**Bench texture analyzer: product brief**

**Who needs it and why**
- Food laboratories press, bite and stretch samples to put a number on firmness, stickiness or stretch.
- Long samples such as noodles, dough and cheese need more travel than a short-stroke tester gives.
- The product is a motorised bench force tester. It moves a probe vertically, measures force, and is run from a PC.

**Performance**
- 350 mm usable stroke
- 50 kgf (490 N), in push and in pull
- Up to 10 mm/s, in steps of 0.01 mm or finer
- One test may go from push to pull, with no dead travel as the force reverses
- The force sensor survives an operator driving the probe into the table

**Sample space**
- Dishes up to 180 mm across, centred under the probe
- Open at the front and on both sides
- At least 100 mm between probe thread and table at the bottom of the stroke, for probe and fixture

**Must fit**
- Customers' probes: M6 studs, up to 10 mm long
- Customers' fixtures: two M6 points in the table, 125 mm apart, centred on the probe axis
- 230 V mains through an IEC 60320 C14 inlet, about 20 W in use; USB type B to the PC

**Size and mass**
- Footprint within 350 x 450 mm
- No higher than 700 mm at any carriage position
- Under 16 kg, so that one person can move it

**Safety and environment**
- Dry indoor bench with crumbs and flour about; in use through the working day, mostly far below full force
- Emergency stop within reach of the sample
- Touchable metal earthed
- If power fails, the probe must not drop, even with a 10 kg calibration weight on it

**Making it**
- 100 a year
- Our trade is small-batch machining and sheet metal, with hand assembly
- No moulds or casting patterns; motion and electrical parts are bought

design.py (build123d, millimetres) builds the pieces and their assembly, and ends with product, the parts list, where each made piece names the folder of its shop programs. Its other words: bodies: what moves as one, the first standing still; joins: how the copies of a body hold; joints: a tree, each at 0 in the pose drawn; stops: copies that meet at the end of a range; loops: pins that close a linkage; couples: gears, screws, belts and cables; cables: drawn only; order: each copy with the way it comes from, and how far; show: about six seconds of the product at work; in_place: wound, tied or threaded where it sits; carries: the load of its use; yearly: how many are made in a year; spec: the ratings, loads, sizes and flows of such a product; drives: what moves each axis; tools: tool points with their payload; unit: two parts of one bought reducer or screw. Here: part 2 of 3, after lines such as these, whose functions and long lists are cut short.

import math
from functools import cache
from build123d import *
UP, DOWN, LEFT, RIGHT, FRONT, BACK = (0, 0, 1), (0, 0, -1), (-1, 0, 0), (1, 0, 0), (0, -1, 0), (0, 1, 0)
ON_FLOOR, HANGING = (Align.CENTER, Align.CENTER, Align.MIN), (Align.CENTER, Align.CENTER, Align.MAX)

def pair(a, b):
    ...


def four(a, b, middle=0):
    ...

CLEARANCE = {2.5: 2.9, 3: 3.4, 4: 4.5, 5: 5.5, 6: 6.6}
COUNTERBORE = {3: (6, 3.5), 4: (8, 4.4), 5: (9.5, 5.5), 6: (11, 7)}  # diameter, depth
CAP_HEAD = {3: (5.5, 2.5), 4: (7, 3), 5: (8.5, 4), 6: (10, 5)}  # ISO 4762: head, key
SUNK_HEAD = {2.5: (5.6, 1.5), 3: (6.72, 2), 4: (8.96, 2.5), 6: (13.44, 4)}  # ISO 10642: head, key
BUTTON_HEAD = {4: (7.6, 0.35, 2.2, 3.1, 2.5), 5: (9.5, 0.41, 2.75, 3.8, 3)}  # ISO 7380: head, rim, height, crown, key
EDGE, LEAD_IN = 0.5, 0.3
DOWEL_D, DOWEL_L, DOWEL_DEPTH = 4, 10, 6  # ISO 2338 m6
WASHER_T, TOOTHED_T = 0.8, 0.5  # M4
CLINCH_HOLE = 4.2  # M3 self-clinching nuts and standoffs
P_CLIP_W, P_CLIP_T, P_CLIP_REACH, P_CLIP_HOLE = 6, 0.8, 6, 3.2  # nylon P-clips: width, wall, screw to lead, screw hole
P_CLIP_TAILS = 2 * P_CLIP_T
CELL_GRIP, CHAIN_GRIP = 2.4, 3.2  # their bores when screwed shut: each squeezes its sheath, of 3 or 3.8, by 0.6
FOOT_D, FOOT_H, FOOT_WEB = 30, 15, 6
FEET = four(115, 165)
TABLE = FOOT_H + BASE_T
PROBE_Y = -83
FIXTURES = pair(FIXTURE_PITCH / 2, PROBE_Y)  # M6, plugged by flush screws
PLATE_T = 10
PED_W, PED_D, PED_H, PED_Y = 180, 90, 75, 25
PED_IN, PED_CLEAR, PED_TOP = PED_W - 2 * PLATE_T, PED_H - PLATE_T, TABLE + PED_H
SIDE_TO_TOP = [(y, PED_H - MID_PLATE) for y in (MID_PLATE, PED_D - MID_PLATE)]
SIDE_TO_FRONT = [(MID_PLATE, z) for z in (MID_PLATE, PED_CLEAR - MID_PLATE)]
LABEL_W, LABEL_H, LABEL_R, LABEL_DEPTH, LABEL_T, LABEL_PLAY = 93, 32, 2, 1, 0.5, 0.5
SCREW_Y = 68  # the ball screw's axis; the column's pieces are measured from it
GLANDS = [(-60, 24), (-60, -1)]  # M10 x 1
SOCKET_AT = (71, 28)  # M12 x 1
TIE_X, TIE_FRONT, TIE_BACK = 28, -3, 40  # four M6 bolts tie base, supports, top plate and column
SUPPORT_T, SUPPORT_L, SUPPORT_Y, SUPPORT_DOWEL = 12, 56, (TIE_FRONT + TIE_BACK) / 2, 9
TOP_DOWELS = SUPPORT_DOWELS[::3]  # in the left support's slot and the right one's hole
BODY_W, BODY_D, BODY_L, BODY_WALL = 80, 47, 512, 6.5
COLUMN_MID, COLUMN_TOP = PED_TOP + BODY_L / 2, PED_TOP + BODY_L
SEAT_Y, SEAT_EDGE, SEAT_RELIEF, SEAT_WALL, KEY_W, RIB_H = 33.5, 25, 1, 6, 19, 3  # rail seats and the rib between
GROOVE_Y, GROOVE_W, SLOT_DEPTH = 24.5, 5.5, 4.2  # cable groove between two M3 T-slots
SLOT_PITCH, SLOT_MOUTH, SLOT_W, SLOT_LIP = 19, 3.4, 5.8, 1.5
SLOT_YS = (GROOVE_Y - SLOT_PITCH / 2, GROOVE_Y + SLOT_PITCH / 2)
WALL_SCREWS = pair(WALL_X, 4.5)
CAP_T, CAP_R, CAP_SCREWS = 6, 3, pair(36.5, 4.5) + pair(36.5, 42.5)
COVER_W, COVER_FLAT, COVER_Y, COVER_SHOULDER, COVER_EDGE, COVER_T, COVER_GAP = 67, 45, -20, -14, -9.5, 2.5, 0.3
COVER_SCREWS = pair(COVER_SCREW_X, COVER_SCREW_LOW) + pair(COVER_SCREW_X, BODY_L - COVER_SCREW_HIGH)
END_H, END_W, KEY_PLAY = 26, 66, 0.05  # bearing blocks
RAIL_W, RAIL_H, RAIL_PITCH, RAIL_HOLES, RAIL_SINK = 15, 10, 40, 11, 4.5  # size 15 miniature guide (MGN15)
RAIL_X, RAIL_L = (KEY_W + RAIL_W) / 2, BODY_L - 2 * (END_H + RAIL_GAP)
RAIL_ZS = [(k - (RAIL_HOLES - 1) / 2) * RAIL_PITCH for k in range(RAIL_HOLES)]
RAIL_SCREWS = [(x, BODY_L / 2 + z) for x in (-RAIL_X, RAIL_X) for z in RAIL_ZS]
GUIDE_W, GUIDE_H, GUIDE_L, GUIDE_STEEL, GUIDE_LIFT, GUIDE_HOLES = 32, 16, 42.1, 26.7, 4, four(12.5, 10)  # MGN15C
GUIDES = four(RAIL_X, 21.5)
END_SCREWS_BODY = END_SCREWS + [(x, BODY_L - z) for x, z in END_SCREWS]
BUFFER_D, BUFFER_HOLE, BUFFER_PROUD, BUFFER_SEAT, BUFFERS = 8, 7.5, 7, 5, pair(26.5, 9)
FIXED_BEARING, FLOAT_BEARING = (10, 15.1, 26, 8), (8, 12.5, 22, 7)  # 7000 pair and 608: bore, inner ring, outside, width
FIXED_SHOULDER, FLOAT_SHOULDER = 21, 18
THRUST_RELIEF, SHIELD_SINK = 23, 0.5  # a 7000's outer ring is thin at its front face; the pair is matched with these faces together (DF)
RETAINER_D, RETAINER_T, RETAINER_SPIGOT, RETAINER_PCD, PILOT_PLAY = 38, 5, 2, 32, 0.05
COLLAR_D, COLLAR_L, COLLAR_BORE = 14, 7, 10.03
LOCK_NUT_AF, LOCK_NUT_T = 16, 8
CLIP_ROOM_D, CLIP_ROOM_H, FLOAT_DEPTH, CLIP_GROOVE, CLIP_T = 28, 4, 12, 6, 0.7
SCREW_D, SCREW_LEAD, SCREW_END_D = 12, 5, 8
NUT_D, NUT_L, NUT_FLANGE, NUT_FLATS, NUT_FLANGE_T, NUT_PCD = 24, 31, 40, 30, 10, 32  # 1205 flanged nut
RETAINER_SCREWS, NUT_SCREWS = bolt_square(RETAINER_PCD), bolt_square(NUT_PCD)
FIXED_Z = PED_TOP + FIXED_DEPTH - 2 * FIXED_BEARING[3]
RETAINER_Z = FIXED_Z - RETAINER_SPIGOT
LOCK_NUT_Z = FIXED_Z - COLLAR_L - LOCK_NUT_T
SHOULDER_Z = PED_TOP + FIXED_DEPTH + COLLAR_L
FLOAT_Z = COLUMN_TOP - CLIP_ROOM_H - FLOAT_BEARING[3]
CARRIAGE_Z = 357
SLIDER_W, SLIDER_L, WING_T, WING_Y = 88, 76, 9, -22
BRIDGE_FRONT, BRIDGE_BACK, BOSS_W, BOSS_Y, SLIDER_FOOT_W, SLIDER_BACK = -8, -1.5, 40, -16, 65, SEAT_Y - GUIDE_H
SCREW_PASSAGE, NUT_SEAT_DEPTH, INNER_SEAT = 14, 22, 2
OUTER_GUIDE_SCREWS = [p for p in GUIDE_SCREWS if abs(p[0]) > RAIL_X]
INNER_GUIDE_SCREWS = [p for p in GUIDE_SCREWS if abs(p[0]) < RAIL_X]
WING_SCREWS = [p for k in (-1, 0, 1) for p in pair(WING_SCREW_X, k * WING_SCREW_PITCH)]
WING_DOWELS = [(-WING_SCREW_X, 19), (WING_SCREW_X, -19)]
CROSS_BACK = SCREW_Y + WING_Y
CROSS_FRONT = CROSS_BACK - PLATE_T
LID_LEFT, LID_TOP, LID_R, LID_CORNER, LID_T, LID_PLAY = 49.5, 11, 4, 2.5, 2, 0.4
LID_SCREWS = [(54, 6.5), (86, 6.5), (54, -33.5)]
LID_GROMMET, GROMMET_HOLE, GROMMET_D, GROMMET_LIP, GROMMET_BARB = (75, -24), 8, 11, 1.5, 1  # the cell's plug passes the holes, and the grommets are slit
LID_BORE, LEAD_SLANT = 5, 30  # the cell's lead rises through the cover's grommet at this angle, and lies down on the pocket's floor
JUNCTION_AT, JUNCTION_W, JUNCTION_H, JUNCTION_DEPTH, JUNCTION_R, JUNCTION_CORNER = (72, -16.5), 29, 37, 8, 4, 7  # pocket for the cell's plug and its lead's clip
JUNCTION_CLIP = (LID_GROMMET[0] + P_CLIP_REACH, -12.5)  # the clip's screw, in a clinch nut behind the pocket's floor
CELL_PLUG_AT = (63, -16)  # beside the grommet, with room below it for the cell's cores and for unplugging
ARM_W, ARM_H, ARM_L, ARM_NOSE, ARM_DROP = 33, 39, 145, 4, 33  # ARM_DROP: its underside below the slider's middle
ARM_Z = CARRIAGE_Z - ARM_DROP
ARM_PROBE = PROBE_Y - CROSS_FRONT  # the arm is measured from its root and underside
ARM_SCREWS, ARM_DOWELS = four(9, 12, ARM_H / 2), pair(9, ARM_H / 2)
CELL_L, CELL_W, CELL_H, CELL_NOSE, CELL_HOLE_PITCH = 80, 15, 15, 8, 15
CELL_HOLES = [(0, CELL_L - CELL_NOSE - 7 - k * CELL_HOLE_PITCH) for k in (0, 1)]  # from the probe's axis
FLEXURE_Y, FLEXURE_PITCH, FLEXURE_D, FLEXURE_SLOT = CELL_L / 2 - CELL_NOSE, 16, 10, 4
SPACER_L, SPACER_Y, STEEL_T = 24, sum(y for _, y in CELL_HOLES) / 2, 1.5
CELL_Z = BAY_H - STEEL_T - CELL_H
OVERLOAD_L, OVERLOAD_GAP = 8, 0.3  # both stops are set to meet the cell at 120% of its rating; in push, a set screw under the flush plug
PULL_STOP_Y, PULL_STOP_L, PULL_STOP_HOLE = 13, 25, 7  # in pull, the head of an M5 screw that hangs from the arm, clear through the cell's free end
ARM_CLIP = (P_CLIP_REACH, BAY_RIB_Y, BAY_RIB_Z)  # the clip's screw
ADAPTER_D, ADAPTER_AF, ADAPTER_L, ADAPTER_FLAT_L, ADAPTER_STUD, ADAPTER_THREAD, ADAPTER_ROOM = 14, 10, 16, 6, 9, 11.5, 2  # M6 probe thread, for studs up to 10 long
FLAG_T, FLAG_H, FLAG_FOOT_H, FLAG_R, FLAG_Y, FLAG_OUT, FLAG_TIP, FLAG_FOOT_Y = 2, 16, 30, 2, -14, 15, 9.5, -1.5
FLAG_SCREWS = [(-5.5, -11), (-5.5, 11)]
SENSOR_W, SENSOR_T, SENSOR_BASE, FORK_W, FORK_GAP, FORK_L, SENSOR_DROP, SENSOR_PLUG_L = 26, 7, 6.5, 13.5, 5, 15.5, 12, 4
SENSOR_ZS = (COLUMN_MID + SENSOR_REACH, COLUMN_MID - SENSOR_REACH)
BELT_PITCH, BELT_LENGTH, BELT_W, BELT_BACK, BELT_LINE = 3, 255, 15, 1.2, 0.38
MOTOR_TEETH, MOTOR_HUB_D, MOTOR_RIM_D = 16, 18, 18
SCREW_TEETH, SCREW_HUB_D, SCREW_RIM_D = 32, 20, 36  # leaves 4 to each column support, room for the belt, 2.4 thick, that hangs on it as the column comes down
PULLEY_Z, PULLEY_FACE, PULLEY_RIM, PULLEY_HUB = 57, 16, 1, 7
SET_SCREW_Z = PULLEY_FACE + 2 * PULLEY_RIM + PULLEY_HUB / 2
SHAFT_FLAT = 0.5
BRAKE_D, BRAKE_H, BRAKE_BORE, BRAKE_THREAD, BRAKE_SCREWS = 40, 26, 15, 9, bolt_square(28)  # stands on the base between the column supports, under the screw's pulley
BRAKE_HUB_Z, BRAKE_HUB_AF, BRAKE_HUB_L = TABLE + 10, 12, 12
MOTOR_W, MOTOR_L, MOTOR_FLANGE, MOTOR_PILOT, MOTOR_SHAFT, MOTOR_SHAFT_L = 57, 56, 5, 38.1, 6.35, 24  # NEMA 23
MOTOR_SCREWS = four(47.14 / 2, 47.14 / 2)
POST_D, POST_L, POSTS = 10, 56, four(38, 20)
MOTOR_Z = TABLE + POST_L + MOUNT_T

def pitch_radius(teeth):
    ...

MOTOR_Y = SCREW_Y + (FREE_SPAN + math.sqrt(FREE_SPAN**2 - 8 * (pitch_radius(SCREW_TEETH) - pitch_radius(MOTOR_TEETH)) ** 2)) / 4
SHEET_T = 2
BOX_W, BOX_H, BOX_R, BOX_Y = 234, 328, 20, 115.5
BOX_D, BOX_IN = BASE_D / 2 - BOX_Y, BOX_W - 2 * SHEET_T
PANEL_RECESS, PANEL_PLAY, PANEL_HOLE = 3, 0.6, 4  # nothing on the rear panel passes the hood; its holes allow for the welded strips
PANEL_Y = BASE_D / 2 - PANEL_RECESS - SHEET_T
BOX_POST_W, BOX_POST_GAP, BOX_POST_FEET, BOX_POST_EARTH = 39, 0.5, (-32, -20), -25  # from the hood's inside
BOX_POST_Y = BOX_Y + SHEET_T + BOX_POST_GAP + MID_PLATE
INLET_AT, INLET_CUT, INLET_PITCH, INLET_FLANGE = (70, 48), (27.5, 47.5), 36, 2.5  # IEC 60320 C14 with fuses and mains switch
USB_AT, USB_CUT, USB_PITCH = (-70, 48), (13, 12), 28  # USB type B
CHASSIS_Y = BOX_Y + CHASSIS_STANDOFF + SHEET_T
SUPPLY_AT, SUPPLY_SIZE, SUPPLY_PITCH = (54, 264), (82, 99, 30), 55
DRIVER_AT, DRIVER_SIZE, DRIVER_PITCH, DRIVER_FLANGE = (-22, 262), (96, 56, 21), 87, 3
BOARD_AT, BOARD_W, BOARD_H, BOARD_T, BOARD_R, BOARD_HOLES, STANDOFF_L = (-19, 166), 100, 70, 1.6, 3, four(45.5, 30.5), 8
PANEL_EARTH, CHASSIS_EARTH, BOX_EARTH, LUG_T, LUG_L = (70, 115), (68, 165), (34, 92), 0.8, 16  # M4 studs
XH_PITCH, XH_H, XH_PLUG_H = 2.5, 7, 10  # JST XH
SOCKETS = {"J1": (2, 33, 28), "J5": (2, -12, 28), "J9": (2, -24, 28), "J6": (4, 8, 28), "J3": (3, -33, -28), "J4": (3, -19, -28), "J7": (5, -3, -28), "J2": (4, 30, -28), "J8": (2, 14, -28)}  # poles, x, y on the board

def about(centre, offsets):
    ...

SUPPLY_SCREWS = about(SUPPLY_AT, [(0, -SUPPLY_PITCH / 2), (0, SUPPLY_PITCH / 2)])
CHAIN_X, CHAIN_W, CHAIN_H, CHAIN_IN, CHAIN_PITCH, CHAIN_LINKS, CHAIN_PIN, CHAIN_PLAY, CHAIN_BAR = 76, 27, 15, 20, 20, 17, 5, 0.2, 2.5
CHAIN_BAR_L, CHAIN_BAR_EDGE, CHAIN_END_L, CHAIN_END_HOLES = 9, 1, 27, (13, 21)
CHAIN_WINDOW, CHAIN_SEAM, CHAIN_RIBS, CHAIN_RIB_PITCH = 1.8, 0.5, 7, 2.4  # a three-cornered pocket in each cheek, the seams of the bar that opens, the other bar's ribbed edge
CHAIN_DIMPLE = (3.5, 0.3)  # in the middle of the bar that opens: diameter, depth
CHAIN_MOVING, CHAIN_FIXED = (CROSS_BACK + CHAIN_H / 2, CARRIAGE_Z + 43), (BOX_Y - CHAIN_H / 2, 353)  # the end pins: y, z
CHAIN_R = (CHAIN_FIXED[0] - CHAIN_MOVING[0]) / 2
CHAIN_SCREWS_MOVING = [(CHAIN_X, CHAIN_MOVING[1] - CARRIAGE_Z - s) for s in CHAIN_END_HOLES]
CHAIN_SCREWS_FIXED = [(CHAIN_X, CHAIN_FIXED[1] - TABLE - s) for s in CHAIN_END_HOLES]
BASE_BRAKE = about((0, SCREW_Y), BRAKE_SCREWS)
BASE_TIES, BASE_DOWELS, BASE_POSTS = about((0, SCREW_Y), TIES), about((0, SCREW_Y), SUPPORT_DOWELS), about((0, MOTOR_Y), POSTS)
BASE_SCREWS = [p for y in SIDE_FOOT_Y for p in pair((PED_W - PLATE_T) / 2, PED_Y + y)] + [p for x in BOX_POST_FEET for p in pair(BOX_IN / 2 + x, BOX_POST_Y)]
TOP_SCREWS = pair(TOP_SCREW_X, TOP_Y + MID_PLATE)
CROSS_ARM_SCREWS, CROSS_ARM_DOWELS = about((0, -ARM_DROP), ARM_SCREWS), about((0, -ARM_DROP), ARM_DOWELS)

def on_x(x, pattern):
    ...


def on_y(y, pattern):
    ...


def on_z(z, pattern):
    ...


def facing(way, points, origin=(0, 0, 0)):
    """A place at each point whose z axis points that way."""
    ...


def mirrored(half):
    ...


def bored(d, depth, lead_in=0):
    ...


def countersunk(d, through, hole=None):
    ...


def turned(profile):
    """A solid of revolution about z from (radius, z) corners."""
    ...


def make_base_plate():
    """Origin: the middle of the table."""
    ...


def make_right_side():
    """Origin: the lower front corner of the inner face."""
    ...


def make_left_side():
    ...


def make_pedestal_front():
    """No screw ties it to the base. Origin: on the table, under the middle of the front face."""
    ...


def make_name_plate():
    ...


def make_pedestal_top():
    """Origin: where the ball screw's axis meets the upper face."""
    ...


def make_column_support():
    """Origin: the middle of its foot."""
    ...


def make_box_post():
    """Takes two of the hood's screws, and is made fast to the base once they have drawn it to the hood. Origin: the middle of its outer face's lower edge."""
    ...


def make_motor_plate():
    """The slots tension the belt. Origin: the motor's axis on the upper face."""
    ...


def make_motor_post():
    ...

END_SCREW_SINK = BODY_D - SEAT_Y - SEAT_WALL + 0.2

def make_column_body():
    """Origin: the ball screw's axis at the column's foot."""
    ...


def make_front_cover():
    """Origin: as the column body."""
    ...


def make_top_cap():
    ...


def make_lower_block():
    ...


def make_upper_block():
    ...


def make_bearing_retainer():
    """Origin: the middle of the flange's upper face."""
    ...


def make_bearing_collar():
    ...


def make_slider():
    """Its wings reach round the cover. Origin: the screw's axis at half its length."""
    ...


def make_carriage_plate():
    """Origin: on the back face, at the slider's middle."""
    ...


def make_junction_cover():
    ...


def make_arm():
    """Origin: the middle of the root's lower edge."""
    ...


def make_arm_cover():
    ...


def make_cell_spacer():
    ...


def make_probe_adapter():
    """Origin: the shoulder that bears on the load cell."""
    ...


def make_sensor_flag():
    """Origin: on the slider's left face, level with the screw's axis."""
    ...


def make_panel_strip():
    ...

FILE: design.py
def make_controller_board():
    with BuildPart() as board:
        with BuildSketch():
            RectangleRounded(BOARD_W, BOARD_H, BOARD_R)
            with Locations(BOARD_HOLES):
                Circle(3.2 / 2, mode=Mode.SUBTRACT)
        extrude(amount=BOARD_T)
    return board.part


# ================================================================ standard parts
def hexagon(across_flats, z0, z1, mode=Mode.ADD):
    with BuildSketch(Plane.XY.offset(z0)) as section:
        RegularPolygon(across_flats / 2, 6, major_radius=False)
    extrude(section.sketch, z1 - z0, mode=mode)


def shank(d, length):
    return [(0, -length), (0.39 * d, -length), (d / 2, 0.11 * d - length)]


@cache
def make_cap_screw(d, length):
    head, key = CAP_HEAD[d]
    with BuildPart() as screw:
        add(turned([*shank(d, length), (d / 2, 0), (head / 2, 0), (head / 2, 0.9 * d), (head / 2 - 0.1 * d, d), (0, d)]))
        hexagon(key, 0.45 * d, d, Mode.SUBTRACT)
    return screw.part


@cache
def make_sunk_screw(d, length):
    head, key = SUNK_HEAD[d]
    with BuildPart() as screw:
        add(turned([*shank(d, length), (d / 2, (d - head) / 2), (head / 2, 0), (0, 0)]))
        hexagon(key, -0.44 * d, 0, Mode.SUBTRACT)
    return screw.part


def domed(d, length, head, rim, height, crown):
    with BuildPart() as screw:
        with BuildSketch(Plane.XZ):
            with BuildLine():
                Polyline((crown / 2, height), (0, height), *shank(d, length), (d / 2, 0), (head / 2, 0), (head / 2, rim))
                RadiusArc((crown / 2, height), (head / 2, rim), 0.55 * head)
            make_face()
        revolve(axis=Axis.Z)
    return screw.part


@cache
def make_button_screw(d, length):
    head, rim, height, crown, key = BUTTON_HEAD[d]
    with BuildPart() as screw:
        add(domed(d, length, head, rim, height, crown))
        hexagon(key, 0.41 * height, height, Mode.SUBTRACT)
    return screw.part


@cache
def make_pan_screw(length):
    with BuildPart() as screw:
        add(domed(3, length, 5.6, 1.1, 2.4, 3.2))
        with Locations((0, 0, 2.4)):
            Box(3, 0.7, 1.4, align=HANGING, mode=Mode.SUBTRACT)
            Box(0.7, 3, 1.4, align=HANGING, mode=Mode.SUBTRACT)
    return screw.part


@cache
def make_set_screw(d, length):
    with BuildPart() as screw:
        add(turned([*shank(d, length), (d / 2, 0), (0, 0)]))
        hexagon(d / 2, -d / 2, 0, Mode.SUBTRACT)
    return screw.part


@cache
def make_nut(d, across_flats, height):
    with BuildPart() as nut:
        hexagon(across_flats, 0, height)
        Hole(d / 2)
    return nut.part


@cache
def make_ring(bore, outside, height):
    with BuildPart() as ring:
        Cylinder(outside / 2, height, align=ON_FLOOR)
        Hole(bore / 2)
    return ring.part


def make_inner_ring(bearing):
    return make_ring(bearing[0], bearing[1], bearing[3])


def make_outer_ring(bearing):
    with BuildPart() as ring:
        add(make_ring(bearing[1] + 0.2, bearing[2], bearing[3]))
        chamfer(ring.edges().filter_by(GeomType.CIRCLE).group_by(SortBy.RADIUS)[-1], LEAD_IN)
    return ring.part


def make_thrust_outer():
    """With its balls and shields. Origin: the middle of its front face."""
    with BuildPart() as ring:
        add(make_outer_ring(FIXED_BEARING))
        with Locations(facing(DOWN, [(0, 0, 0)])):
            bored(THRUST_RELIEF, SHIELD_SINK)
        with Locations((0, 0, FIXED_BEARING[3])):
            bored(FIXED_SHOULDER, SHIELD_SINK)
    return ring.part


def make_pin(d, length):
    with BuildPart() as pin:
        Cylinder(d / 2, length, align=ON_FLOOR)
        chamfer(pin.edges().filter_by(GeomType.CIRCLE), d / 10)
    return pin.part


def make_stud(d, length):
    return turned([(0, 0), (d / 2, 0), (d / 2, length - 0.11 * d), (0.39 * d, length), (0, length)])


def make_clinch_nut():
    return turned([(1.5, -0.9), (CLINCH_HOLE / 2, -0.9), (CLINCH_HOLE / 2, 0), (3.15, 0), (3.15, 1.5), (1.5, 1.5)])


SLOT_NUT, SLOT_BALL_D, SLOT_BALL_Y = (5.5, 10, 1.8), 2.5, 4.5


def make_slot_nut():
    """Its sprung ball, drawn pushed in by the slot's floor, keeps it in place without a screw"""
    with BuildPart() as nut:
        with Locations((0, SLOT_BALL_Y / 2, 0)):
            Box(*SLOT_NUT, align=HANGING)
        with Locations((0, SLOT_BALL_Y, SLOT_LIP - SLOT_DEPTH)):
            Sphere(SLOT_BALL_D / 2, align=ON_FLOOR)
        Hole(1.5)
    return nut.part


def make_toothed_washer():
    with BuildPart() as washer:
        with BuildSketch():
            Circle(4)
            Circle(4.3 / 2, mode=Mode.SUBTRACT)
            with PolarLocations(4, 11):
                Rectangle(1.8, 0.5, mode=Mode.SUBTRACT)
        extrude(amount=TOOTHED_T)
    return washer.part


def make_e_clip():
    with BuildPart() as clip:
        with BuildSketch():
            Circle(6)
            Circle(CLIP_GROOVE / 2, mode=Mode.SUBTRACT)
            Rectangle(6, 5.3, align=(Align.MIN, Align.CENTER), mode=Mode.SUBTRACT)
        extrude(amount=CLIP_T)
    return clip.part


def make_foot():
    return turned([(2.2, 0), (FOOT_D / 2, 0), (FOOT_D / 2 - 2.5, 1.5 - FOOT_H), (FOOT_D / 2 - 4, -FOOT_H), (5.5, -FOOT_H), (5.5, -FOOT_WEB), (2.2, -FOOT_WEB)])


LEAD_D, CELL_LEAD_D, CORE_D, CELL_CORE_D = 3.8, 3, 1.1, 0.7
GLAND_H = 18


def make_gland():
    with BuildPart() as gland:
        add(turned([(0, -7), (5, -7), (5, 0), (5.2, 0), (5.2, 5.5), (6.4, 5.5), (6.4, 14), (6.1, 16), (5.2, 17.5), (4, GLAND_H), (0, GLAND_H)]))
        hexagon(13, 0, 3.5)
        hexagon(13, 5.5, 12)
        Hole(LEAD_D / 2 + 0.1)
    return gland.part


def make_grommet(bore, wall):
    """Guards the lead against the hole's edges; the clip behind it takes the pull."""
    r, lip, mouth = GROMMET_HOLE / 2, GROMMET_D / 2, bore / 2 + GROMMET_BARB
    return turned([(bore / 2, 0), (mouth, GROMMET_LIP), (lip - 1, GROMMET_LIP), (lip, 0.5), (lip, 0), (r, 0), (r, -wall), (r + GROMMET_BARB, -wall), (r, -wall - GROMMET_BARB), (mouth, -wall - GROMMET_BARB), (bore / 2, -wall)])


def clip_eye(bore):
    """Where a P-clip holds its lead, which runs along y."""
    return (-P_CLIP_REACH, 0, P_CLIP_T + bore / 2)


def make_p_clip(bore):
    """Screwed shut, its two tails one on the other. Origin: where the screw meets the seat"""
    with BuildPart() as clip:
        with BuildSketch():
            Circle(P_CLIP_W / 2)
            Rectangle(P_CLIP_REACH, P_CLIP_W, align=(Align.MAX, Align.CENTER))
            Circle(P_CLIP_HOLE / 2, mode=Mode.SUBTRACT)
        extrude(amount=P_CLIP_TAILS)
        with Locations(facing(FRONT, [clip_eye(bore)])):
            Cylinder(bore / 2 + P_CLIP_T, P_CLIP_W)
            Hole(bore / 2)
    return clip.part


# ================================================================ bought motion parts
def rail_section(play=0):
    """Across x, standing from y = 0 toward -y, with its two ball tracks."""
    with BuildSketch() as section:
        Rectangle(RAIL_W + 2 * play, RAIL_H + play, align=(Align.CENTER, Align.MAX))
        with Locations(pair(RAIL_W / 2 + play, 2.7 - RAIL_H)):
            Circle(1.2, mode=Mode.SUBTRACT)
    return section.sketch


def make_rail():
    with BuildPart() as rail:
        extrude(rail_section(), RAIL_L / 2, both=True)
        with Locations(facing(FRONT, [(0, -RAIL_H, z) for z in RAIL_ZS])):
            bored(3.5, RAIL_H)
            bored(6, RAIL_SINK, EDGE)
    return rail.part


def make_guide_block():
    with BuildPart() as block:
        with Locations((0, -(GUIDE_H + GUIDE_LIFT) / 2, 0)):
            Box(GUIDE_W, GUIDE_H - GUIDE_LIFT, GUIDE_STEEL)
            Box(GUIDE_W - 0.6, GUIDE_H - GUIDE_LIFT - 0.6, GUIDE_L)  # ball returns and wipers
        extrude(rail_section(0.04), GUIDE_L, both=True, mode=Mode.SUBTRACT)
        with Locations(facing(FRONT, on_y(-GUIDE_H, GUIDE_HOLES))):
            bored(3, 4)
    return block.part


def make_ball_screw():
    """Origin: the shoulder over the fixed bearings. The ball track isn't drawn"""
    end, journal, r = SCREW_END_D / 2, FIXED_BEARING[0] / 2, SCREW_D / 2
    low, thread, top = BRAKE_HUB_Z - 1 - SHOULDER_Z, LOCK_NUT_Z - 1 - SHOULDER_Z, FLOAT_Z - SHOULDER_Z
    groove = top + FLOAT_BEARING[3]
    with BuildPart() as screw:
        add(turned([(0, low), (end - EDGE, low), (end, low + EDGE), (end, thread), (journal - EDGE, thread), (journal, thread + EDGE), (journal, 0), (r, 0), (r, top), (end, top), (end, groove),
                    (CLIP_GROOVE / 2, groove), (CLIP_GROOVE / 2, groove + CLIP_T + 0.05), (end, groove + CLIP_T + 0.05), (end, groove + 2), (end - EDGE, groove + 2.5), (0, groove + 2.5)]))
        with Locations(facing(FRONT, [(0, SHAFT_FLAT - end, PULLEY_Z + SET_SCREW_Z - SHOULDER_Z)])):
            Box(SCREW_END_D, PULLEY_HUB, 1, align=ON_FLOOR, mode=Mode.SUBTRACT)
    return screw.part


def make_ball_nut():
    with BuildPart() as nut:
        with BuildSketch():
            Circle(NUT_FLANGE / 2)
            Rectangle(NUT_FLANGE, NUT_FLATS, mode=Mode.INTERSECT)
            with Locations(NUT_SCREWS):
                Circle(CLEARANCE[4] / 2, mode=Mode.SUBTRACT)
        extrude(amount=NUT_FLANGE_T)
        Cylinder(NUT_D / 2, NUT_L - NUT_FLANGE_T, align=HANGING)
        chamfer(nut.edges().group_by(Axis.Z)[0], EDGE)
        Hole(SCREW_D / 2 + 0.05)
    return nut.part


def make_lock_nut():
    with BuildPart() as nut:
        Box(LOCK_NUT_AF, LOCK_NUT_AF, LOCK_NUT_T, align=ON_FLOOR)
        Cylinder(9.5, LOCK_NUT_T, align=ON_FLOOR, mode=Mode.INTERSECT)
        Hole(FIXED_BEARING[0] / 2)
        with Locations(facing(FRONT, [(0, -LOCK_NUT_AF / 2, LOCK_NUT_T / 2)])):
            bored(3, LOCK_NUT_AF / 2)
    return nut.part


def make_brake():
    """Origin: the middle of its foot. The disc that rides on the hub isn't drawn"""
    with BuildPart() as brake:
        add(make_ring(BRAKE_BORE, BRAKE_D, BRAKE_H))
        with Locations(facing(DOWN, on_z(0, BRAKE_SCREWS))):
            bored(3, BRAKE_THREAD)
    return brake.part


def make_pulley(teeth, bore, hub, rim):
    tip = pitch_radius(teeth) - BELT_LINE
    with BuildPart() as pulley:
        with BuildSketch(Plane.XY.offset(PULLEY_RIM)):
            Circle(tip)
            with PolarLocations(tip - 0.3, teeth):
                Circle(0.9, mode=Mode.SUBTRACT)
        extrude(amount=PULLEY_FACE)
        with Locations((0, 0, 0), (0, 0, PULLEY_RIM + PULLEY_FACE)):
            Cylinder(rim / 2, PULLEY_RIM, align=ON_FLOOR)
        with Locations((0, 0, SET_SCREW_Z)):
            Cylinder(hub / 2, PULLEY_HUB)
        Hole(bore / 2)
        with Locations(facing(FRONT, [(0, -hub / 2, SET_SCREW_Z)])):
            bored(4, hub / 2)
    return pulley.part


def make_belt():
    """Its back only, the teeth aren't drawn"""
    span = MOTOR_Y - SCREW_Y
    with BuildPart() as belt:
        with BuildSketch():
            for over, mode in ((BELT_BACK, Mode.ADD), (0, Mode.SUBTRACT)):
                big, small = (pitch_radius(n) - BELT_LINE + over for n in (SCREW_TEETH, MOTOR_TEETH))
                lean = math.asin((big - small) / span)
                a, b = pair(big * math.cos(lean), big * math.sin(lean)), pair(small * math.cos(lean), span + small * math.sin(lean))
                with BuildLine():
                    ThreePointArc(a[0], (0, -big), a[1])
                    Line(a[1], b[1])
                    ThreePointArc(b[1], (0, span + small), b[0])
                    Line(b[0], a[0])
                make_face(mode=mode)
        extrude(amount=BELT_W, dir=UP)
    return belt.part


ROTOR_D, ROTOR_L, MOTOR_PLUG_Z = 30, 32, 48


def make_motor():
    """Origin: the middle of the mounting face; the shaft points down."""
    with BuildPart() as motor:
        with BuildSketch():
            RectangleRounded(MOTOR_W, MOTOR_W, 4)
            with Locations(MOTOR_SCREWS):
                Circle(2.5, mode=Mode.SUBTRACT)
        extrude(amount=MOTOR_FLANGE)
        with BuildSketch():
            Rectangle(MOTOR_W, MOTOR_W)
            with Locations(four(MOTOR_W / 2, MOTOR_W / 2)):
                RectangleRounded(19, 19, 4.5, mode=Mode.SUBTRACT)
        extrude(amount=MOTOR_L)
        Cylinder(MOTOR_PILOT / 2, 1.6, align=HANGING)
        with Locations((MOTOR_W / 2, 0, MOTOR_PLUG_Z)):
            Box(16, 16, 8)  # keyed lead plug
        Cylinder(MOTOR_SHAFT / 2 + 0.03, 2 * (MOTOR_L - 3), mode=Mode.SUBTRACT)
        with Locations((0, 0, MOTOR_L / 2)):
            Cylinder(ROTOR_D / 2 + 0.3, ROTOR_L + 0.2, mode=Mode.SUBTRACT)
    return motor.part


def make_motor_rotor():
    with BuildPart() as rotor:
        Cylinder(MOTOR_SHAFT / 2, MOTOR_SHAFT_L, align=HANGING)
        chamfer(rotor.edges().group_by(Axis.Z)[0], EDGE)
        Cylinder(MOTOR_SHAFT / 2, MOTOR_L - 4, align=ON_FLOOR)
        with Locations((0, 0, MOTOR_L / 2)):
            Cylinder(ROTOR_D / 2, ROTOR_L)
        with Locations((0, SHAFT_FLAT - MOTOR_SHAFT / 2, -MOTOR_SHAFT_L)):
            Box(MOTOR_SHAFT, 1, MOTOR_SHAFT_L - 4, align=(Align.CENTER, Align.MAX, Align.MIN), mode=Mode.SUBTRACT)
    return rotor.part


CHEEK_T = (CHAIN_W - CHAIN_IN - 2 * CHAIN_PLAY) / 4


def chain_cheeks(pin, root, outer):
    """The two cheeks of a link round the pin at z = pin, reaching to z = root: outer ones with eyes, or inner ones with pins."""
    near = CHAIN_W / 2 - CHEEK_T if outer else CHAIN_IN / 2
    with BuildPart() as cheeks:
        with BuildSketch(Plane.YZ.offset(near)):
            with Locations((0, (pin + root) / 2)):
                Rectangle(CHAIN_H, abs(root - pin))
            with Locations((0, pin)):
                Circle(CHAIN_H / 2)
                if outer:
                    Circle((CHAIN_PIN + CHAIN_PLAY) / 2, mode=Mode.SUBTRACT)
        extrude(amount=CHEEK_T)
        if not outer:
            with Locations(facing(RIGHT, [(near, 0, pin)])):
                Cylinder(CHAIN_PIN / 2, 2 * CHEEK_T, align=ON_FLOOR)
        mirror(about=Plane.YZ)
    return cheeks.part


CHAIN_NECK = CHAIN_H / 2 + CHAIN_PLAY


def make_chain_link():
    """From its pins at z = 0 to its eyes; the outside of the bend is +y. The lugs in its cheeks that end its bending aren't drawn"""
    with BuildPart() as link:
        with Locations((0, 0, CHAIN_PITCH / 2)):
            Box(CHAIN_W, CHAIN_H, CHAIN_PITCH - 2 * CHAIN_NECK)
            Box(CHAIN_IN, CHAIN_H, CHAIN_PITCH, mode=Mode.SUBTRACT)
        with BuildSketch(Plane.YZ) as bars:
            with Locations(pair((CHAIN_H - CHAIN_BAR) / 2, CHAIN_PITCH / 2)):
                Rectangle(CHAIN_BAR, CHAIN_BAR_L)
            chamfer([v for v in bars.vertices() if abs(v.X) > (CHAIN_H - CHAIN_BAR) / 2], CHAIN_BAR_EDGE)
        extrude(amount=CHAIN_IN / 2, both=True)
        add(chain_cheeks(0, CHAIN_PITCH / 2, outer=False))
        add(chain_cheeks(CHAIN_PITCH, CHAIN_PITCH / 2, outer=True))
        with BuildSketch(Plane.YZ.offset(CHAIN_W / 2), Plane.YZ.offset(CHEEK_T - CHAIN_W / 2)):
            with Locations((CHAIN_H / 4, CHAIN_PITCH / 2)):
                RegularPolygon(CHAIN_WINDOW, 3, rotation=180)
        extrude(amount=-CHEEK_T, dir=RIGHT, mode=Mode.SUBTRACT)
        with Locations(on_y(CHAIN_H / 2, pair((CHAIN_IN - CHAIN_SEAM) / 2, CHAIN_PITCH / 2))):
            Box(CHAIN_SEAM, 2 * CHAIN_SEAM, CHAIN_BAR_L, mode=Mode.SUBTRACT)
        with Locations(facing(BACK, [(0, CHAIN_H / 2, CHAIN_PITCH / 2)])):
            bored(*CHAIN_DIMPLE)
        with Locations([((k - (CHAIN_RIBS - 1) / 2) * CHAIN_RIB_PITCH, -CHAIN_H / 2, (CHAIN_PITCH + CHAIN_BAR_L) / 2) for k in range(CHAIN_RIBS)]):
            Box(CHAIN_RIB_PITCH / 2, CHAIN_BAR, 3 * CHAIN_BAR_EDGE, mode=Mode.SUBTRACT)
    return link.part

def make_chain_end(outer):
    """Hangs from its pin at z = 0; its floor is at +y."""
    with BuildPart() as end:
        with Locations((0, 0, -CHAIN_NECK)):
            Box(CHAIN_W, CHAIN_H, CHAIN_END_L - CHAIN_NECK, align=HANGING)
        with Locations((0, -SHEET_T, 0)):
            Box(CHAIN_IN, CHAIN_H, CHAIN_END_L, align=HANGING, mode=Mode.SUBTRACT)
        add(chain_cheeks(0, -CHAIN_PITCH / 2, outer))
        with Locations(facing(BACK, [(0, CHAIN_H / 2, -s) for s in CHAIN_END_HOLES])):
            bored(CLEARANCE[3], SHEET_T)
    return end.part


def chain_pins(lift=0):
    """The chain's pins (y, z) from the fixed end: two straight legs and a half circle, as high as the chain's length allows."""

    def walk(bend):
        def at(s):
            turn = min(max(s / CHAIN_R, 0), math.pi)
            return (CHAIN_FIXED[0] - CHAIN_R * (1 - math.cos(turn)), bend + CHAIN_R * math.sin(turn) + min(s, 0) - max(s - math.pi * CHAIN_R, 0))

        s, pins = CHAIN_FIXED[1] - bend, [CHAIN_FIXED]
        for _ in range(CHAIN_LINKS):
            s += CHAIN_PITCH
            for _ in range(6):
                s += CHAIN_PITCH - math.dist(at(s), pins[-1])
            pins.append(at(s))
        return pins

    bend = CHAIN_MOVING[1] + CHAIN_LINKS * CHAIN_PITCH / 3 + lift / 2
    for _ in range(12):
        bend += (CHAIN_MOVING[1] + lift - walk(bend)[-1][1]) / 2
    return walk(bend)


def chain_tilts(lift=0):
    pins = chain_pins(lift)
    return [math.degrees(math.atan2(abs(a[0] - b[0]), b[1] - a[1])) for a, b in zip(pins, pins[1:])]


def chain_bends(lift=0):
    tilts = chain_tilts(lift)
    return [b - a for a, b in zip([0, *tilts], [*tilts, 180])]


# ================================================================ bought electric parts; those on a panel have its face at z = 0
def make_load_cell():
    """Origin: the probe's axis on the underside."""
    with BuildPart() as cell:
        with Locations((0, -CELL_NOSE, 0)):
            Box(CELL_W, CELL_L, CELL_H, align=(Align.CENTER, Align.MIN, Align.MIN))
        with BuildSketch(Plane.YZ):
            with Locations((FLEXURE_Y, CELL_H / 2)):
                Rectangle(FLEXURE_PITCH, FLEXURE_SLOT)
                with Locations(pair(FLEXURE_PITCH / 2, 0)):
                    Circle(FLEXURE_D / 2)
        extrude(amount=CELL_W, both=True, mode=Mode.SUBTRACT)
        with Locations(CELL_HOLES):
            Hole(5.3 / 2)
        with Locations((0, PULL_STOP_Y)):
            Hole(PULL_STOP_HOLE / 2)
        with Locations(facing(DOWN, [(0, 0, 0)])):
            bored(6, ADAPTER_STUD + 2)
    return cell.part


SENSOR_TONGUE = (10.5, 10, 3.5)


def make_limit_sensor():
    """Slot photo sensor; x runs across the slot, and its plug points to -y."""
    with BuildPart() as sensor:
        Box(SENSOR_W, SENSOR_T, SENSOR_BASE, align=ON_FLOOR)
        Box(FORK_W, SENSOR_T - 0.6, FORK_L, align=ON_FLOOR)
        Box(FORK_W, SENSOR_DROP, SENSOR_BASE, align=(Align.CENTER, Align.MAX, Align.MIN))
        with Locations((0, 0, SENSOR_BASE)):
            Box(FORK_GAP, SENSOR_T, FORK_L, align=ON_FLOOR, mode=Mode.SUBTRACT)
        chamfer(sensor.edges().filter_by(Axis.Y).group_by(Axis.Z)[-1], EDGE)
        with Locations((0, -SENSOR_DROP, SENSOR_BASE / 2)):
            Box(*SENSOR_TONGUE, mode=Mode.SUBTRACT)
        with Locations(pair(SLOT_PITCH / 2, 0)):
            Hole(3.2 / 2)
    return sensor.part


def make_sensor_plug():
    with BuildPart() as plug:
        Box(FORK_W - 1, SENSOR_PLUG_L, SENSOR_BASE, align=(Align.CENTER, Align.MAX, Align.MIN))
        with Locations((0, 0, SENSOR_BASE / 2)):
            Box(*SENSOR_TONGUE)
        with Locations((0, -SENSOR_PLUG_L, SENSOR_BASE)):
            Box(5, 11, 1.5, align=(Align.CENTER, Align.MIN, Align.MIN))  # latch
    return plug.part


SLEEVE_L = 13


def make_lead_sleeve():
    return make_ring(LEAD_D + 0.2, LEAD_D + 1, SLEEVE_L)


def make_cell_socket():
    with BuildPart() as socket:
        add(turned([(0, -12), (4, -12), (4, -8), (6, -8), (6, 10), (4, 10), (4, 4), (0, 4)]))
        hexagon(14, 0, 3)
    return socket.part


def make_coupling_ring():
    with BuildPart() as ring:
        add(turned([(6, 4), (7, 4), (7.5, 4.5), (7.5, 11), (6.2, 11.5), (6.2, 13), (6.8, 13.5), (6.8, 17), (4.5, 17), (4.5, 11), (6, 11)]))
        with Locations((0, 0, 4)):
            with PolarLocations(7.6, 18):
                Cylinder(0.45, 7.5, align=ON_FLOOR, mode=Mode.SUBTRACT)
    return ring.part


CELL_PLUG_H = 41


def make_round_plug():
    return turned([(0, 4), (4, 4), (4, 10), (5.5, 10), (5.5, 11), (4.5, 11), (4.5, 17), (6, 17), (6, 34), (5.5, 34.5), (6.2, 35), (6.2, CELL_PLUG_H - 0.5), (5.7, CELL_PLUG_H),
                   (3.5, CELL_PLUG_H), (3.5, CELL_PLUG_H - 1.5), (2.5, CELL_PLUG_H - 1.5), (2.5, CELL_PLUG_H), (0, CELL_PLUG_H)])


JUNCTION_PLUG, JUNCTION_PITCH = (6, 16, 3.8), 1.25


def make_junction_plug():
    with BuildPart() as plug:
        Box(*JUNCTION_PLUG, align=ON_FLOOR)
        with Locations((-JUNCTION_PLUG[0] / 2, 0, 0)):
            Box(1.6, 6, JUNCTION_PLUG[2] - 1, align=ON_FLOOR)  # latch
    return plug.part


STOP_DEPTH, POWER_DEPTH, TAB_L = 40, 32, 6
STOP_TABS, POWER_TABS = four(5, 5), four(4, 3.5)  # the lower two for the signal contact or the lamp, the upper two for the main contact


def make_stop_switch():
    with BuildPart() as switch:
        add(turned([(0, TAB_L - STOP_DEPTH), (10, TAB_L - STOP_DEPTH), (10, -14), (11, -14), (11, 0), (13, 0), (13, 5), (12, 6), (0, 6)]))
        with Locations(on_z(-STOP_DEPTH, STOP_TABS)):
            Box(3, 3, TAB_L, align=ON_FLOOR)  # tabs with their sleeves
    return switch.part


MUSHROOM_D, MUSHROOM_H, MUSHROOM_CROWN, MUSHROOM_R = 29, 21, 2.5, 3


def make_stop_mushroom():
    with BuildPart() as knob:
        with BuildSketch(Plane.XZ) as profile:
            with BuildLine():
                rim = (MUSHROOM_D / 2, MUSHROOM_H - MUSHROOM_CROWN)
                Polyline((0, MUSHROOM_H), (0, 6), (9, 6), (9, 9), (MUSHROOM_D / 2, 9), rim)
                TangentArc((0, MUSHROOM_H), rim, tangent=(1, 0))
            make_face()
            fillet(profile.vertices().group_by(Axis.X)[-1].sort_by(Axis.Y)[-1], MUSHROOM_R)
        revolve(axis=Axis.Z)
    return knob.part


def make_power_button():
    with BuildPart() as button:
        add(turned([(0, TAB_L - POWER_DEPTH), (8, TAB_L - POWER_DEPTH), (8, -16), (9.5, -16), (9.5, 0), (11, 0), (11, 0.6), (9.6, 1.8), (8, 1.8), (8, 1), (7, 1), (7, 1.8), (0, 1.8)]))
        with Locations(on_z(-POWER_DEPTH, POWER_TABS)):
            Box(3, 3, TAB_L, align=ON_FLOOR)  # tabs with their sleeves
    return button.part


INLET_DEPTH, INLET_TABS = 32, {"L": (7, -6), "N": (-7, -6), "PE": (0, 8)}


def make_inlet():
    with BuildPart() as inlet:
        with BuildSketch():
            RectangleRounded(INLET_PITCH + 9, INLET_CUT[1] + 3, 4)
        extrude(amount=-INLET_FLANGE)
        with Locations(facing(DOWN, on_z(-INLET_FLANGE, pair(INLET_PITCH / 2, 0)))):
            countersunk(3, INLET_FLANGE)
        with BuildSketch():
            RectangleRounded(INLET_CUT[0] - 0.6, INLET_CUT[1] - 0.6, 1)
        extrude(amount=INLET_DEPTH - 10)
        with Locations(list(INLET_TABS.values())):
            Box(7, 3.5, INLET_DEPTH, align=ON_FLOOR)  # tabs with their sleeves
        with BuildSketch(Plane.XY.offset(-INLET_FLANGE)):
            Polygon(*mirrored([(12.2, -11), (12.2, 0.5), (7.5, 5.3)]), align=None)
            with Locations((-7, -5), (7, -5), (0, -1)):
                Rectangle(2, 4, mode=Mode.SUBTRACT)
        extrude(amount=17, dir=UP, mode=Mode.SUBTRACT)
        with Locations((0, -18, -INLET_FLANGE)):
            Box(23, 8, PANEL_RECESS - INLET_FLANGE, align=HANGING)  # fuse drawer
        with Locations((0, 15, -INLET_FLANGE)):
            Box(20, 13, 3, align=ON_FLOOR, mode=Mode.SUBTRACT)
        with BuildSketch(Plane.XZ.offset(-15)):
            Polygon((-8, 1), (-8, 0), (0, -0.5), (8, -PANEL_RECESS), (8, 1), align=None)
        extrude(amount=5, both=True)  # the mains switch's rocker, in its well
    return inlet.part


USB_DEPTH = 26


def make_usb_socket():
    with BuildPart() as socket:
        with BuildSketch():
            SlotOverall(USB_PITCH + 10, 10)
        extrude(amount=7)
        Box(17, 15, USB_DEPTH, align=ON_FLOOR)
        Box(8.5, 7.8, 9, align=ON_FLOOR, mode=Mode.SUBTRACT)
        Box(5.6, 3.2, 9, align=ON_FLOOR)
        with Locations(pair(USB_PITCH / 2, 0)):
            Hole(1.5)
    return socket.part


SUPPLY_TERMINALS, TERMINAL_Z = {name: 9.5 * k - 29 for k, name in enumerate(("L", "N", "PE", "-V", "+V"))}, 11


def make_power_supply():
    width, length, height = SUPPLY_SIZE
    with BuildPart() as supply:
        Box(width, length, height, align=ON_FLOOR)
        with Locations((0, -length / 2, 6)):
            Box(width, 28, height, align=ON_FLOOR, mode=Mode.SUBTRACT)
        with Locations([(x, 6 - length / 2, 6) for x in SUPPLY_TERMINALS.values()]):
            Box(8.5, 12, 12, align=ON_FLOOR)  # shrouded terminals
        with Locations((0, 7, height)):
            with GridLocations(8, 36, 9, 2):
                Box(3, 28, 1, align=HANGING, mode=Mode.SUBTRACT)  # vents
        with Locations(facing(DOWN, on_z(0, about((-SUPPLY_AT[0], -SUPPLY_AT[1]), SUPPLY_SCREWS)))):
            bored(3, 5)
    return supply.part


DRIVER_TERMINALS, DRIVER_PLUG_L = {"signal": -22, "+V": 4, "-V": 9, "motor": 22}, 10


def make_stepper_driver():
    width, length, height = DRIVER_SIZE
    with BuildPart() as driver:
        Box(width, length, DRIVER_FLANGE, align=ON_FLOOR)
        Box(DRIVER_PITCH - 11, length, height, align=ON_FLOOR)
        for x, size in ((-22, 18), (16, 32)):
            with Locations((x, -length / 2, TERMINAL_Z)):
                Box(size, 2 * DRIVER_PLUG_L, 11)  # keyed terminal plugs
        with Locations(pair(DRIVER_PITCH / 2, 0)):
            Hole(CLEARANCE[3] / 2)
    return driver.part


@cache
def make_board_socket(poles):
    with BuildPart() as socket:
        Box((poles + 1) * XH_PITCH, 5.8, XH_H, align=ON_FLOOR)
        with Locations((0, 0, 2)):
            Box((poles + 1) * XH_PITCH - 1.6, 4.2, XH_H, align=ON_FLOOR, mode=Mode.SUBTRACT)
            Box(1.5, 3, XH_H, align=(Align.CENTER, Align.MAX, Align.MIN), mode=Mode.SUBTRACT)  # keyway
    return socket.part


@cache
def make_board_plug(poles):
    with BuildPart() as plug:
        with Locations((0, 0, 2)):
            Box((poles + 1) * XH_PITCH - 1.7, 4.1, XH_PLUG_H - 2, align=ON_FLOOR)
            Box(1.4, 2.8, XH_PLUG_H - 2, align=(Align.CENTER, Align.MAX, Align.MIN))  # key
    return plug.part


def make_earth_lug():
    with BuildPart() as lug:
        with BuildSketch():
            Circle(4)
            Rectangle(3.6, LUG_L, align=(Align.CENTER, Align.MIN))
            Circle(4.3 / 2, mode=Mode.SUBTRACT)
        extrude(amount=LUG_T)
        with Locations((0, LUG_L, 0)):
            Box(3.6, 8, 3.6, align=(Align.CENTER, Align.MAX, Align.MIN))  # crimp barrel
    return lug.part


# ================================================================ places
COLUMN, CARRIAGE, ARM = (0, SCREW_Y, PED_TOP), (0, SCREW_Y, CARRIAGE_Z), (0, CROSS_FRONT, ARM_Z)
CROSS, MOTOR, CELL = (0, CROSS_BACK, CARRIAGE_Z), (0, MOTOR_Y, MOTOR_Z), (0, PROBE_Y, ARM_Z + CELL_Z)
FACE, INSIDE, PANEL, OUTSIDE = ((0, y, TABLE) for y in (BOX_Y, BOX_Y + SHEET_T, PANEL_Y, PANEL_Y + SHEET_T))
CHASSIS = (0, CHASSIS_Y, TABLE)
SENSOR_X, SENSOR_Y = -BODY_W / 2, SCREW_Y + GROOVE_Y
SENSORS = [Plane((SENSOR_X, SENSOR_Y, z), x_dir=FRONT, z_dir=LEFT).location for z in SENSOR_ZS]
SENSOR_SCREWS = [(SCREW_Y + y, z) for z in SENSOR_ZS for y in SLOT_YS]
LOW_LEAD_KNEE, LOW_LEAD_WAY = Vector(COLUMN) + Vector(*GLANDS[1], GLAND_H + 7), Vector(2, 3, 2).normalized()
SLEEVES = [Pos(SENSOR_X - 3.5, SENSOR_Y, SENSOR_ZS[0] - 45), Plane(LOW_LEAD_KNEE + LOW_LEAD_WAY * 8, z_dir=LOW_LEAD_WAY).location]

THRUST_PAIR = [facing(way, [(0, SCREW_Y, FIXED_Z + FIXED_BEARING[3])])[0] for way in (DOWN, UP)]
CELL_CLIPS = facing(DOWN, [ARM_CLIP], ARM) + facing(FRONT, on_y(JUNCTION_DEPTH - PLATE_T, [JUNCTION_CLIP]), CROSS)
FIXED_END, MOVING_END = facing(FRONT, on_y(-SHEET_T, CHAIN_SCREWS_FIXED), FACE), facing(BACK, on_y(SHEET_T, CHAIN_SCREWS_MOVING), CROSS)
CHAIN_CLIPS = [FIXED_END[1], MOVING_END[1]]  # under the lower screw of each end bracket


def from_behind(place, y=CHASSIS_Y, turn=0):
    """A place in the box that faces the rear panel, with its y axis up unless turned."""
    return Plane((place[0], y, TABLE + place[1]), x_dir=LEFT, z_dir=BACK).location * Rot(0, 0, turn)


SUPPLY, DRIVER, BOARD = from_behind(SUPPLY_AT), from_behind(DRIVER_AT, turn=90), from_behind(BOARD_AT, CHASSIS_Y - SHEET_T + STANDOFF_L)


def sockets(poles):
    return [BOARD * Pos(x, y, BOARD_T) for n, x, y in SOCKETS.values() if n == poles]


STUDS = [facing(FRONT, on_y(0, [PANEL_EARTH]), PANEL)[0], from_behind(CHASSIS_EARTH), from_behind(BOX_EARTH, BOX_Y + SHEET_T)]
EARTH_NUT_T = 3.2
EARTH_POINTS = [  # each under a toothed washer, with the way that each of its lugs points; the inlet's has a nut of its own
    (STUDS[0], [180]), (STUDS[0] * Pos(0, 0, LUG_T + TOOTHED_T + EARTH_NUT_T), [-90]), (STUDS[1], [90, 0, 180, -90, -45]), (STUDS[2], [90]), (Pos(BOX_IN / 2 + BOX_POST_EARTH, BOX_POST_Y, PED_TOP), [90])]
LUGS = [at * Pos(0, 0, k * LUG_T) * Rot(0, 0, turn) for at, turns in EARTH_POINTS for k, turn in enumerate(turns)]
EARTH_WASHERS = [at * Pos(0, 0, len(turns) * LUG_T) for at, turns in EARTH_POINTS]

if __name__ == "__main__":
    support, post, collar, strip, rail, guide, link = make_column_support(), make_motor_post(), make_bearing_collar(), make_panel_strip(), make_rail(), make_guide_block(), make_chain_link()
    foot, dowel, buffer, gland, clinch_nut, slot_nut = make_foot(), make_pin(DOWEL_D, DOWEL_L), make_pin(BUFFER_D, BUFFER_SEAT + BUFFER_PROUD), make_gland(), make_clinch_nut(), make_slot_nut()
    sensor, sensor_plug, lug, washer, toothed = make_limit_sensor(), make_sensor_plug(), make_earth_lug(), make_ring(4.3, 9, WASHER_T), make_toothed_washer()
    fixed_inner, fixed_outer, driver_stud, earth_stud = make_inner_ring(FIXED_BEARING), make_thrust_outer(), make_stud(3, 10), make_stud(4, 12)
    box_post, m4, m5, sunk = make_box_post(), make_cap_screw(4, 16), make_cap_screw(5, 16), {d: COUNTERBORE[d][1] for d in COUNTERBORE}
    cell_clip, chain_clip = make_p_clip(CELL_GRIP), make_p_clip(CHAIN_GRIP)
    assembly = Compound(children=[
        Pos(0, 0, TABLE) * make_base_plate(),  # Base plate-1
        *[Pos(x, y, FOOT_H) * foot for x, y in FEET],  # Foot
        *[at * make_cap_screw(4, 12) for at in facing(DOWN, on_z(FOOT_H - FOOT_WEB, FEET))],  # Foot screw
        *[Pos(x, y, TABLE) * make_sunk_screw(6, 12) for x, y in FIXTURES],  # Fixture screw
        *[Pos(x, y, z - DOWEL_L / 2) * dowel for x, y, z in on_z(TABLE, BASE_DOWELS) + on_z(TABLE + PED_CLEAR, about((0, SCREW_Y), TOP_DOWELS))],  # Support dowel
        *[Pos(x, SCREW_Y + y, TABLE) * support for x, y in pair(TIE_X, SUPPORT_Y)],  # Column support
        *[at * make_cap_screw(6, 90) for at in facing(DOWN, on_z(FOOT_H + sunk[6], BASE_TIES))],  # Tie bolt
        *[at * m5 for at in facing(DOWN, on_z(FOOT_H + sunk[5], BASE_SCREWS))],  # Base screw
        Pos(-PED_IN / 2, PED_Y, TABLE) * make_left_side(),  # Left side-1
        Pos(PED_IN / 2, PED_Y, TABLE) * make_right_side(),  # Right side-1
        Pos(0, PED_Y, TABLE) * make_pedestal_front(),  # Pedestal front-1
        Pos(0, PED_Y + LABEL_DEPTH, TABLE + PED_CLEAR / 2) * Rot(90, 0, 0) * make_name_plate(),  # Name plate-1
        Pos(COLUMN) * make_pedestal_top(),  # Pedestal top-1
        *[at * m4 for way in (LEFT, RIGHT) for at in facing(way, on_x(way[0] * (PED_W / 2 - sunk[4]), SIDE_TO_TOP + SIDE_TO_FRONT), (0, PED_Y, TABLE))],  # Side screw
        *[at * m4 for at in facing(UP, on_z(-sunk[4], TOP_SCREWS), COLUMN)],  # Top screw
        *[at * m4 for at in facing(DOWN, on_z(sunk[4] - PLATE_T, WALL_SCREWS), COLUMN)],  # Column screw
        *[at * gland for at in facing(UP, on_z(0, GLANDS), COLUMN)],  # Gland
        Pos(COLUMN) * Pos(SOCKET_AT) * make_cell_socket(),  # Cell socket-1
        Pos(COLUMN) * Pos(SOCKET_AT) * make_round_plug(),  # Round plug-1
        Pos(COLUMN) * Pos(SOCKET_AT) * make_coupling_ring(),  # Coupling ring-1

        Pos(COLUMN) * make_column_body(),  # Column body-1
        Pos(COLUMN) * make_front_cover(),  # Front cover-1
        *[at * make_button_screw(4, 8) for at in facing(FRONT, on_y(COVER_Y, COVER_SCREWS), COLUMN)],  # Cover screw
        Pos(0, SCREW_Y, COLUMN_TOP) * make_top_cap(),  # Top cap-1
        *[at * make_sunk_screw(2.5, 10) for at in facing(UP, on_z(BODY_L + CAP_T, CAP_SCREWS), COLUMN)],  # Cap screw
        *[Pos(x, SCREW_Y + SEAT_Y, COLUMN_MID) * rail for x in (-RAIL_X, RAIL_X)],  # Rail
        *[at * make_cap_screw(3, 12) for at in facing(FRONT, on_y(SEAT_Y - RAIL_H + RAIL_SINK, RAIL_SCREWS), COLUMN)],  # Rail screw
        Pos(COLUMN) * make_lower_block(),  # Lower block-1
        Pos(0, SCREW_Y, COLUMN_TOP - END_H) * make_upper_block(),  # Upper block-1
        *[at * m5 for at in facing(BACK, on_y(BODY_D - END_SCREW_SINK, END_SCREWS_BODY), COLUMN)],  # Block screw
        *[at * buffer for way, z in ((UP, END_H - BUFFER_SEAT), (DOWN, BODY_L - END_H + BUFFER_SEAT)) for at in facing(way, on_z(z, BUFFERS), COLUMN)],  # Buffer
        *[at * fixed_outer for at in THRUST_PAIR],  # Thrust bearing outer
        *[at * fixed_inner for at in THRUST_PAIR],  # Thrust bearing inner
        Pos(0, SCREW_Y, RETAINER_Z) * make_bearing_retainer(),  # Bearing retainer-1
        *[at * make_cap_screw(3, 12) for at in facing(DOWN, on_z(RETAINER_Z - RETAINER_T, RETAINER_SCREWS), (0, SCREW_Y, 0))],  # Retainer screw
        *[Pos(0, SCREW_Y, z - COLLAR_L) * collar for z in (SHOULDER_Z, FIXED_Z)],  # Bearing collar
        Pos(0, SCREW_Y, LOCK_NUT_Z) * make_lock_nut(),  # Lock nut-1
        Pos(0, SCREW_Y - LOCK_NUT_AF / 2, LOCK_NUT_Z + LOCK_NUT_T / 2) * Rot(90, 0, 0) * make_set_screw(3, 3),  # Lock screw-1
        Pos(0, SCREW_Y, FLOAT_Z) * make_outer_ring(FLOAT_BEARING),  # Top bearing outer-1
        Pos(0, SCREW_Y, FLOAT_Z) * make_inner_ring(FLOAT_BEARING),  # Top bearing inner-1
        Pos(0, SCREW_Y, FLOAT_Z + FLOAT_BEARING[3]) * make_e_clip(),  # Retaining clip-1
        Pos(0, SCREW_Y, SHOULDER_Z) * make_ball_screw(),  # Ball screw-1
        Pos(0, SCREW_Y, TABLE) * make_brake(),  # Brake-1
        Pos(0, SCREW_Y, BRAKE_HUB_Z) * make_nut(SCREW_END_D, BRAKE_HUB_AF, BRAKE_HUB_L),  # Brake hub-1
        *[at * make_cap_screw(3, 16) for at in facing(DOWN, on_z(FOOT_H + sunk[3], BASE_BRAKE))],  # Brake screw

        Pos(0, SCREW_Y, PULLEY_Z) * make_pulley(SCREW_TEETH, SCREW_END_D, SCREW_HUB_D, SCREW_RIM_D),  # Screw pulley-1
        Pos(0, MOTOR_Y, PULLEY_Z) * make_pulley(MOTOR_TEETH, MOTOR_SHAFT, MOTOR_HUB_D, MOTOR_RIM_D),  # Motor pulley-1
        *[Pos(0, y - d / 2 + SHAFT_FLAT - 6, PULLEY_Z + SET_SCREW_Z) * Rot(90, 0, 0) * make_set_screw(4, 6) for y, d in ((SCREW_Y, SCREW_END_D), (MOTOR_Y, MOTOR_SHAFT))],  # Pulley screw
        Pos(0, SCREW_Y, PULLEY_Z + PULLEY_RIM + (PULLEY_FACE - BELT_W) / 2) * make_belt(),  # Belt-1
        Pos(MOTOR) * make_motor(),  # Motor-1
        Pos(MOTOR) * make_motor_rotor(),  # Motor rotor-1
        Pos(MOTOR) * make_motor_plate(),  # Motor plate-1
        *[at * make_cap_screw(4, 10) for at in facing(UP, on_z(MOTOR_FLANGE, MOTOR_SCREWS), MOTOR)],  # Motor screw
        *[Pos(x, y, TABLE) * post for x, y in BASE_POSTS],  # Motor post
        *[at * m4 for at in facing(DOWN, on_z(FOOT_H + sunk[4], BASE_POSTS))],  # Post screw
        *[at * washer for at in facing(UP, on_z(0, POSTS), MOTOR)],  # Tension washer
        *[at * m4 for at in facing(UP, on_z(WASHER_T, POSTS), MOTOR)],  # Tension screw

        *[Pos(CARRIAGE) * Pos(x, SEAT_Y, z) * guide for x, z in GUIDES],  # Guide block
        Pos(CARRIAGE) * make_slider(),  # Slider-1
        *[at * make_cap_screw(3, 25) for at in facing(FRONT, on_y(BRIDGE_FRONT + sunk[3], OUTER_GUIDE_SCREWS), CARRIAGE)],  # Outer guide screw
        *[at * make_cap_screw(3, 5) for at in facing(FRONT, on_y(SLIDER_BACK - INNER_SEAT, INNER_GUIDE_SCREWS), CARRIAGE)],  # Inner guide screw
        Pos(CARRIAGE) * Pos(0, 0, SLIDER_L / 2) * make_ball_nut(),  # Ball nut-1
        *[at * make_cap_screw(4, 20) for at in facing(UP, on_z(SLIDER_L / 2 + NUT_FLANGE_T, NUT_SCREWS), CARRIAGE)],  # Nut screw
        Pos(CARRIAGE) * Pos(-SLIDER_W / 2, 0, 0) * make_sensor_flag(),  # Sensor flag-1
        *[at * make_pan_screw(6) for at in facing(LEFT, on_x(-SLIDER_W / 2 - FLAG_T, FLAG_SCREWS), CARRIAGE)],  # Flag screw
        Pos(CROSS) * make_carriage_plate(),  # Carriage plate-1
        *[at * dowel for at in facing(FRONT, on_y(DOWEL_L / 2, WING_DOWELS), CROSS)],  # Wing dowel
        *[at * m4 for at in facing(FRONT, on_y(sunk[4] - PLATE_T, WING_SCREWS), CROSS)],  # Wing screw
        Pos(CROSS) * Pos(0, LID_T - PLATE_T, 0) * Rot(90, 0, 0) * make_junction_cover(),  # Junction cover-1
        *[at * make_sunk_screw(2.5, 6) for at in facing(FRONT, on_y(-PLATE_T, LID_SCREWS), CROSS)],  # Junction screw

        facing(FRONT, on_y(-PLATE_T, [LID_GROMMET]), CROSS)[0] * make_grommet(LID_BORE, LID_T),  # Junction grommet-1
        facing(FRONT, on_y(JUNCTION_DEPTH - PLATE_T, [CELL_PLUG_AT]), CROSS)[0] * make_junction_plug(),  # Junction plug-1
        Pos(ARM) * make_arm(),  # Arm-1
        *[at * dowel for at in facing(FRONT, on_y(DOWEL_L / 2, ARM_DOWELS), ARM)],  # Arm dowel
        *[at * m5 for at in facing(BACK, on_y(-sunk[5], CROSS_ARM_SCREWS), CROSS)],  # Arm screw
        Pos(CELL) * Pos(0, 0, CELL_H + OVERLOAD_GAP + OVERLOAD_L) * make_set_screw(6, OVERLOAD_L),  # Overload screw-1
        Pos(ARM) * Pos(0, ARM_PROBE, ARM_H) * make_sunk_screw(6, 8),  # Plug screw-1
        Pos(CELL) * make_load_cell(),  # Load cell-1
        Pos(CELL) * Pos(0, SPACER_Y, CELL_H) * make_cell_spacer(),  # Cell spacer-1
        *[at * make_button_screw(5, 25) for at in facing(DOWN, on_z(0, CELL_HOLES), CELL)],  # Cell screw
        facing(DOWN, [(0, PULL_STOP_Y, -OVERLOAD_GAP)], CELL)[0] * make_button_screw(5, PULL_STOP_L),  # Pull stop screw-1
        Pos(CELL) * make_probe_adapter(),  # Probe adapter-1
        Pos(ARM) * make_arm_cover(),  # Arm cover-1
